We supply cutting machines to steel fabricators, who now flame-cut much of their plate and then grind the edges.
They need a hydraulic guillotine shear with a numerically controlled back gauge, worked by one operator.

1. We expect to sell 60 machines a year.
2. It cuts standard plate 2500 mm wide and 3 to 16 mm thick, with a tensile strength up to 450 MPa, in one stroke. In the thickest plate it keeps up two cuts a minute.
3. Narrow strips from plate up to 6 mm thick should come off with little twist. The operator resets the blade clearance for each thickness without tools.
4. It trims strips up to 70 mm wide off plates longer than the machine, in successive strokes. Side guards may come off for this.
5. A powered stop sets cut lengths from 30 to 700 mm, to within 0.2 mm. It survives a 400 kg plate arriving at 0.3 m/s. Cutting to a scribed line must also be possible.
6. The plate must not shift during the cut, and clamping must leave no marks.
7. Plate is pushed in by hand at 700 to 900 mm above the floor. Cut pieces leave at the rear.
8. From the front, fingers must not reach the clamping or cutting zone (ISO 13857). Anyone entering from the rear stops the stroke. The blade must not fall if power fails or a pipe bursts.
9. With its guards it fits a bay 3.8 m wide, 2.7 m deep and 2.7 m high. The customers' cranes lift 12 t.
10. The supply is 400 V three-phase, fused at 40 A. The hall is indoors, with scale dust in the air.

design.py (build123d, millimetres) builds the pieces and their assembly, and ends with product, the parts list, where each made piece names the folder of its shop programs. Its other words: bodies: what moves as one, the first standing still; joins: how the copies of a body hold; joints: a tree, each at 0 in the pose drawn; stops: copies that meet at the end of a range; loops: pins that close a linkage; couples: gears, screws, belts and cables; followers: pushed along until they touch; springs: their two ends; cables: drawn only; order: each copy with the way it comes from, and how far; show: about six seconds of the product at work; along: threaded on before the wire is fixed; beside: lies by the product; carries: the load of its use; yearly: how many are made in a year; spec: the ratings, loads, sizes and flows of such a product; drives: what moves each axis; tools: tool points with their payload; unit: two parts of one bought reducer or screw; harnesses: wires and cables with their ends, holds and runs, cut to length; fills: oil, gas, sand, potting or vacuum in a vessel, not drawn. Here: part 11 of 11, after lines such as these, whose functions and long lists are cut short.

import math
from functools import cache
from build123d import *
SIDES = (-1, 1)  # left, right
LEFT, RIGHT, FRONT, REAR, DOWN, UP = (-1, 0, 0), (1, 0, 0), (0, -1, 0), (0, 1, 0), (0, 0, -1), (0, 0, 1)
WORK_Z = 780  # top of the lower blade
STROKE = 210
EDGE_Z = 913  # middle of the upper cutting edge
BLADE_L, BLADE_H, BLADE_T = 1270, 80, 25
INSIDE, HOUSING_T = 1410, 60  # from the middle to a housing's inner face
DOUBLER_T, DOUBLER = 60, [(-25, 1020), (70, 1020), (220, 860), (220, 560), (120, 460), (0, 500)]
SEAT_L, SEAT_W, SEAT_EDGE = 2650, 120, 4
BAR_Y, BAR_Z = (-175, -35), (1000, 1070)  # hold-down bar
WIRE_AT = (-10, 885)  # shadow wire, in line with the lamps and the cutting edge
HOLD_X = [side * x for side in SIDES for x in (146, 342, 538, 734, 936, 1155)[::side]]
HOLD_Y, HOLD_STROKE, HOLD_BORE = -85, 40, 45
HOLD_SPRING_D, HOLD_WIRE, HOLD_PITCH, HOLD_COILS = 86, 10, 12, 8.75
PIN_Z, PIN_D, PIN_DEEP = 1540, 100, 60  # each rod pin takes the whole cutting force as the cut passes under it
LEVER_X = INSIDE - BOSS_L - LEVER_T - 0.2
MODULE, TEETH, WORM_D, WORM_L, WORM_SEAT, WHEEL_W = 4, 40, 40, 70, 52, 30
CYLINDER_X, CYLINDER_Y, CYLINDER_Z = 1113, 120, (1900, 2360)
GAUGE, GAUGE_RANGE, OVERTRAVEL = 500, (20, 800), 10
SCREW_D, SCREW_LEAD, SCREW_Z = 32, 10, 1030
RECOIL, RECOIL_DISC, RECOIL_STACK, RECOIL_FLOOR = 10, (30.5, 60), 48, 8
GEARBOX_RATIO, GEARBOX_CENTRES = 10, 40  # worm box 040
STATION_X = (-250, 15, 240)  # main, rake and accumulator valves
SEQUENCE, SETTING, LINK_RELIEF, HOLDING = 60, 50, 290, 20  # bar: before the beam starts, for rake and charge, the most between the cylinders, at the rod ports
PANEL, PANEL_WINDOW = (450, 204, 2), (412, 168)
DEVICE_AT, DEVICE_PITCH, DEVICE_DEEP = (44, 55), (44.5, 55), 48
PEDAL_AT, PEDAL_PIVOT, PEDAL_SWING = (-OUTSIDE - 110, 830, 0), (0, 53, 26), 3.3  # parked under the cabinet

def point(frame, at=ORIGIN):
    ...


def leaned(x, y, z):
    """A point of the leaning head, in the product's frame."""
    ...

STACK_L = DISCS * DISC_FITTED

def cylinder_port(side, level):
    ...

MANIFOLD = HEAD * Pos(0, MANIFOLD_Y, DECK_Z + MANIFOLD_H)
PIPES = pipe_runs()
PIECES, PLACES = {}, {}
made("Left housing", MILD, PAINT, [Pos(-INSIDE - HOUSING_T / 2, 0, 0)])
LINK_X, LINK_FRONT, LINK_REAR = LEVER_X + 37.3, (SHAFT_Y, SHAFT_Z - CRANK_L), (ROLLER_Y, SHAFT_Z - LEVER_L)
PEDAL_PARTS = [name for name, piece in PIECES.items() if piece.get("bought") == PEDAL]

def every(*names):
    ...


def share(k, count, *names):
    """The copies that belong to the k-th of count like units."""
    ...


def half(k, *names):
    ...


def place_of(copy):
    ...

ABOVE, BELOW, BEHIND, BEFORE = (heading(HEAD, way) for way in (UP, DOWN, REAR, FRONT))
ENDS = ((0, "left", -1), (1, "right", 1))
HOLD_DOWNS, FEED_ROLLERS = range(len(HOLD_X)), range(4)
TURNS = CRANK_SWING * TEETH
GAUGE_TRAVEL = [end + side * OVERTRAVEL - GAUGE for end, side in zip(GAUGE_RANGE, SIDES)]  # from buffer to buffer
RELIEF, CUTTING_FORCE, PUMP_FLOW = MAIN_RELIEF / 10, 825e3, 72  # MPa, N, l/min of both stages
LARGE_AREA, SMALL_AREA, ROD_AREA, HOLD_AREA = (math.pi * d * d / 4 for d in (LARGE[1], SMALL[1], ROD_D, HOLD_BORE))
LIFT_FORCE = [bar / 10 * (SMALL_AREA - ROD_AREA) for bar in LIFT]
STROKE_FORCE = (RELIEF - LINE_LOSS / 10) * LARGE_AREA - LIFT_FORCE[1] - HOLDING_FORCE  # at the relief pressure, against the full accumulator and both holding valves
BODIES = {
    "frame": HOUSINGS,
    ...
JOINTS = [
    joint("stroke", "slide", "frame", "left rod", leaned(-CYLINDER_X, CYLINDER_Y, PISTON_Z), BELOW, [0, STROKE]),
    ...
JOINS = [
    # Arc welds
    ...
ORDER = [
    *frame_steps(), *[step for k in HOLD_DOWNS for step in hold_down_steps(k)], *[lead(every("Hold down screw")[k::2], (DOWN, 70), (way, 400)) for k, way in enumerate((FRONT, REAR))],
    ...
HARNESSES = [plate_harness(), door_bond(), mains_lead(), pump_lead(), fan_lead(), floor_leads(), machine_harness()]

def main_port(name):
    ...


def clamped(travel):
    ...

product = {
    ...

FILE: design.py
    "pieces": PIECES,
    "bodies": BODIES,
    "joins": JOINS,
    "joints": JOINTS,
    "stops": [
        {"joint": "stroke", "at": 0, "between": ["Large piston-1", "Large barrel-1"]},
        {"joint": "stroke", "at": STROKE, "between": ["Large piston-1", "Large gland-1"]},
        {"joint": "back gauge", "at": GAUGE_TRAVEL[0], "between": ["Carriage-1", "Gauge buffer-1"]},
        {"joint": "back gauge", "at": GAUGE_TRAVEL[1], "between": ["Ball nut-1", "Gauge buffer-3"]},
        {"joint": "recoil", "at": 0, "between": [every("Push nut")[0], "Drop post-1"]},
        {"joint": "recoil", "at": RECOIL, "between": ["Push rod-1", "Drop post-1"]},
        *[{"joint": "handwheel", "at": side * TURNS, "between": ["Worm wheel-1", "Stop pin-1"]} for side in SIDES],
    ],
    "loops": [
        # When the gap is set, the pin slides through the eye's ball and tips with it
        {"between": ["right rod", "right pin"], "type": "slot", "at": leaned(CYLINDER_X, CYLINDER_Y, PIN_Z), "axis": RIGHT, "along": BEHIND},
        *[{"between": [f"{end} link", f"{end} eccentric"], "at": leaned(side * LEVER_X, *LINK_REAR), "axis": RIGHT} for _, end, side in ENDS],
    ],
    "couples": [
        {"follows": "cross shaft", "drive": "handwheel", "ratio": 1 / TEETH, "between": ["Worm wheel-1", "Worm-1"]},
        *[{"follows": f"{end} screw", "drive": "back gauge", "ratio": -360 / SCREW_LEAD, "between": half(k, "Ball screw", "Ball nut"), "unit": True} for k, end, _ in ENDS],
        {"follows": "gauge motor", "drive": "left screw", "ratio": GEARBOX_RATIO, "between": ["Left gearbox worm-1", "Gearbox sleeve-1"], "unit": True},
        *[{"follows": f"rear roller {k + 1}", "drive": "stroke", "between": [f"Rear roller-{k + 1}", f"Wear plate-{plate}"], "friction": True} for k, plate in enumerate((3, 5, 4, 6))],
        *[{"follows": f"{end} front roller", "drive": "stroke", "between": [f"Front roller-{k + 1}", f"Wear plate-{k + 1}"], "friction": True} for k, end, _ in ENDS],
        {"follows": "side roller", "drive": "stroke", "between": ["Side roller outer-1", "Side rail-1"], "friction": True},
    ],
    "followers": [
        {"joint": "blade gap", "between": ["Wear plate-5", "Rear roller-2"], "toward": -1},
        *[{"joint": f"{end} fork", "between": [f"Front roller-{k + 1}", f"Wear plate-{k + 1}"], "toward": 1} for k, end, _ in ENDS],
    ],
    "springs": [
        *[{"copy": f"Hold down spring-{k + 1}", "from": [f"plunger {k + 1}", point(PLACES["Hold down spring"][k])],
           "to": ["frame", point(PLACES["Hold down spring"][k], (0, 0, HOLD_COILS * HOLD_PITCH))]} for k in HOLD_DOWNS],
        *[{"copy": f"Disc spring stack-{k + 1}", "from": [f"{end} fork", point(PLACES["Disc spring stack"][k])],
           "to": ["frame", point(PLACES["Disc spring stack"][k], (0, 0, STACK_L))]} for k, end, _ in ENDS],
        *[{"copy": stack, "from": ["stop bar", point(place_of(stack))], "to": ["carriages", point(place_of(stack), (0, 0, RECOIL_STACK))]} for stack in every("Recoil spring stack")],
    ],
    "drives": [
        {"joint": "stroke", "by": ["Large barrel-1", "Large piston-1"], "rated": CUTTING_FORCE, "peak": STROKE_FORCE, "speed": PUMP_FLOW * 1e6 / 60 / LARGE_AREA},
        # Rated by the weaker way: the accumulator's pressure under the small piston
        {"joint": "rake", "by": ["Small barrel-1", "Small piston-1"], "rated": LIFT_FORCE[0], "peak": LIFT_FORCE[1], "speed": 20},
        {"joint": "back gauge", "by": ["Gauge motor housing-1", "Gauge motor shaft-1"], "rated": 7000, "peak": 14000, "speed": 2800 / 60 / GEARBOX_RATIO * SCREW_LEAD},
        {"joint": "pump", "by": ["Pump motor housing-1", "Pump motor shaft-1"], "rated": 98, "peak": 220, "speed": 1460 * 6},
        *[{"joint": f"hold down {k + 1}", "by": share(k, len(HOLD_X), "Hold down body", "Hold down plunger"), "rated": 0.8 * RELIEF * HOLD_AREA, "peak": RELIEF * HOLD_AREA,
           "speed": PUMP_FLOW * 1e6 / 60 / HOLD_AREA / len(HOLD_X)} for k in HOLD_DOWNS],
    ],
    "tools": [
        {"on": "Upper blade-1", "at": leaned(0, 0, EDGE_Z), "payload_kg": 0},
        {"on": "Stop bar-1", "at": leaned(0, GAUGE, WORK_Z), "payload_kg": 0},
        {"on": "Blade seat-1", "at": (0, -SEAT_W / 2, WORK_Z), "payload_kg": 400},  # a plate 2500 x 1250 x 16
    ],
    "carries": [{"on": every("Feed roller", "Blade seat"), "newtons": 4000}],
    "fills": [{"in": "Tank shell-1", "of": "mineral oil", "litres": 180}],
    "harnesses": HARNESSES,
    "cables": [{"d": 1.5, "finish": "steel", "through": [["frame", (side * (INSIDE - DOUBLER_T - 8), WIRE_AT[0], WIRE_AT[1] - 4), RIGHT] for side in SIDES]}],  # shadow wire
    "beside": every(*PEDAL_PARTS),
    "order": ORDER,
    "show": [
        {"move": {"handwheel": -TURNS / 2, "back gauge": -400, "rake": 50, **{f"feed roller {k + 1}": -360 for k in FEED_ROLLERS}}, "seconds": 1.5},
        {"move": {**clamped(HOLD_STROKE - 16), "pedal": PEDAL_SWING, "rake": 0}, "seconds": 1},
        {"move": {"stroke": STROKE, "pump": 720}, "seconds": 2},
        {"move": {"stroke": 0, "pedal": 0, **clamped(0), "pump": 1260}, "seconds": 1.5},
    ],
    "spec": {
        "size": [3345, 2362, 2367],  # with the rear barrier
        "grams": 8.86e6,
        "volts": 400,
        "watts": 15800,
        "work": [{"drive": "stroke", "by": "fluid", "out": "stroke", "travel": STROKE, "newtons": CUTTING_FORCE, "rated": STROKE_FORCE}],
        "loads": [*[{"in": barrel, "bar": LINK_RELIEF} for barrel in every("Large barrel", "Small barrel")],  # between the cylinders; the heaviest cut ends at 270
                  {"on": "Lower blade-1", "newtons": CUTTING_FORCE, "way": DOWN, "at": (-100, -BLADE_T / 2, WORK_Z)}],
        "flows": [{"of": "mineral oil", "bar": bar, "in": start, "out": end, "bore": bore} for start, end, bore, bar in (
            (point(PIPES["Pump pipe"][2], (0, 0, -10)), main_port("P"), 9, 10 * RELIEF),
            (main_port("A"), point(cylinder_port(-1, 1), (0, 0, -40)), 9, 10 * RELIEF),
            (main_port("A"), (HOLD_X[0], HOLD_Y, BAR_Z[0] - 8), 8, 10 * RELIEF),
            (point(cylinder_port(-1, 0), (0, 0, -28)), point(cylinder_port(1, 1), (0, 0, -40)), 9, LINK_RELIEF))],
        "mates": [["Manifold-1", "NG10 subplate", point(MANIFOLD, (STATION_X[0], 0, 0)), ABOVE], ["Manifold-1", "NG6 subplate", point(MANIFOLD, (STATION_X[1], 0, 0)), ABOVE],
                  ["Large barrel-1", "G3/4 port", point(cylinder_port(-1, 1)), BEHIND], ["Bell housing-1", "IEC 160 B5 bell"], ["Carriage-1", "nut housing 32"],
                  ["Rail bed-1", "rail bed 30"], ["Control panel-1", "22 hole", point(PLACES["Control panel"][0], (*DEVICE_AT, PANEL[2])), tuple(PLACES["Control panel"][0].z_axis.direction)]],
    },
}
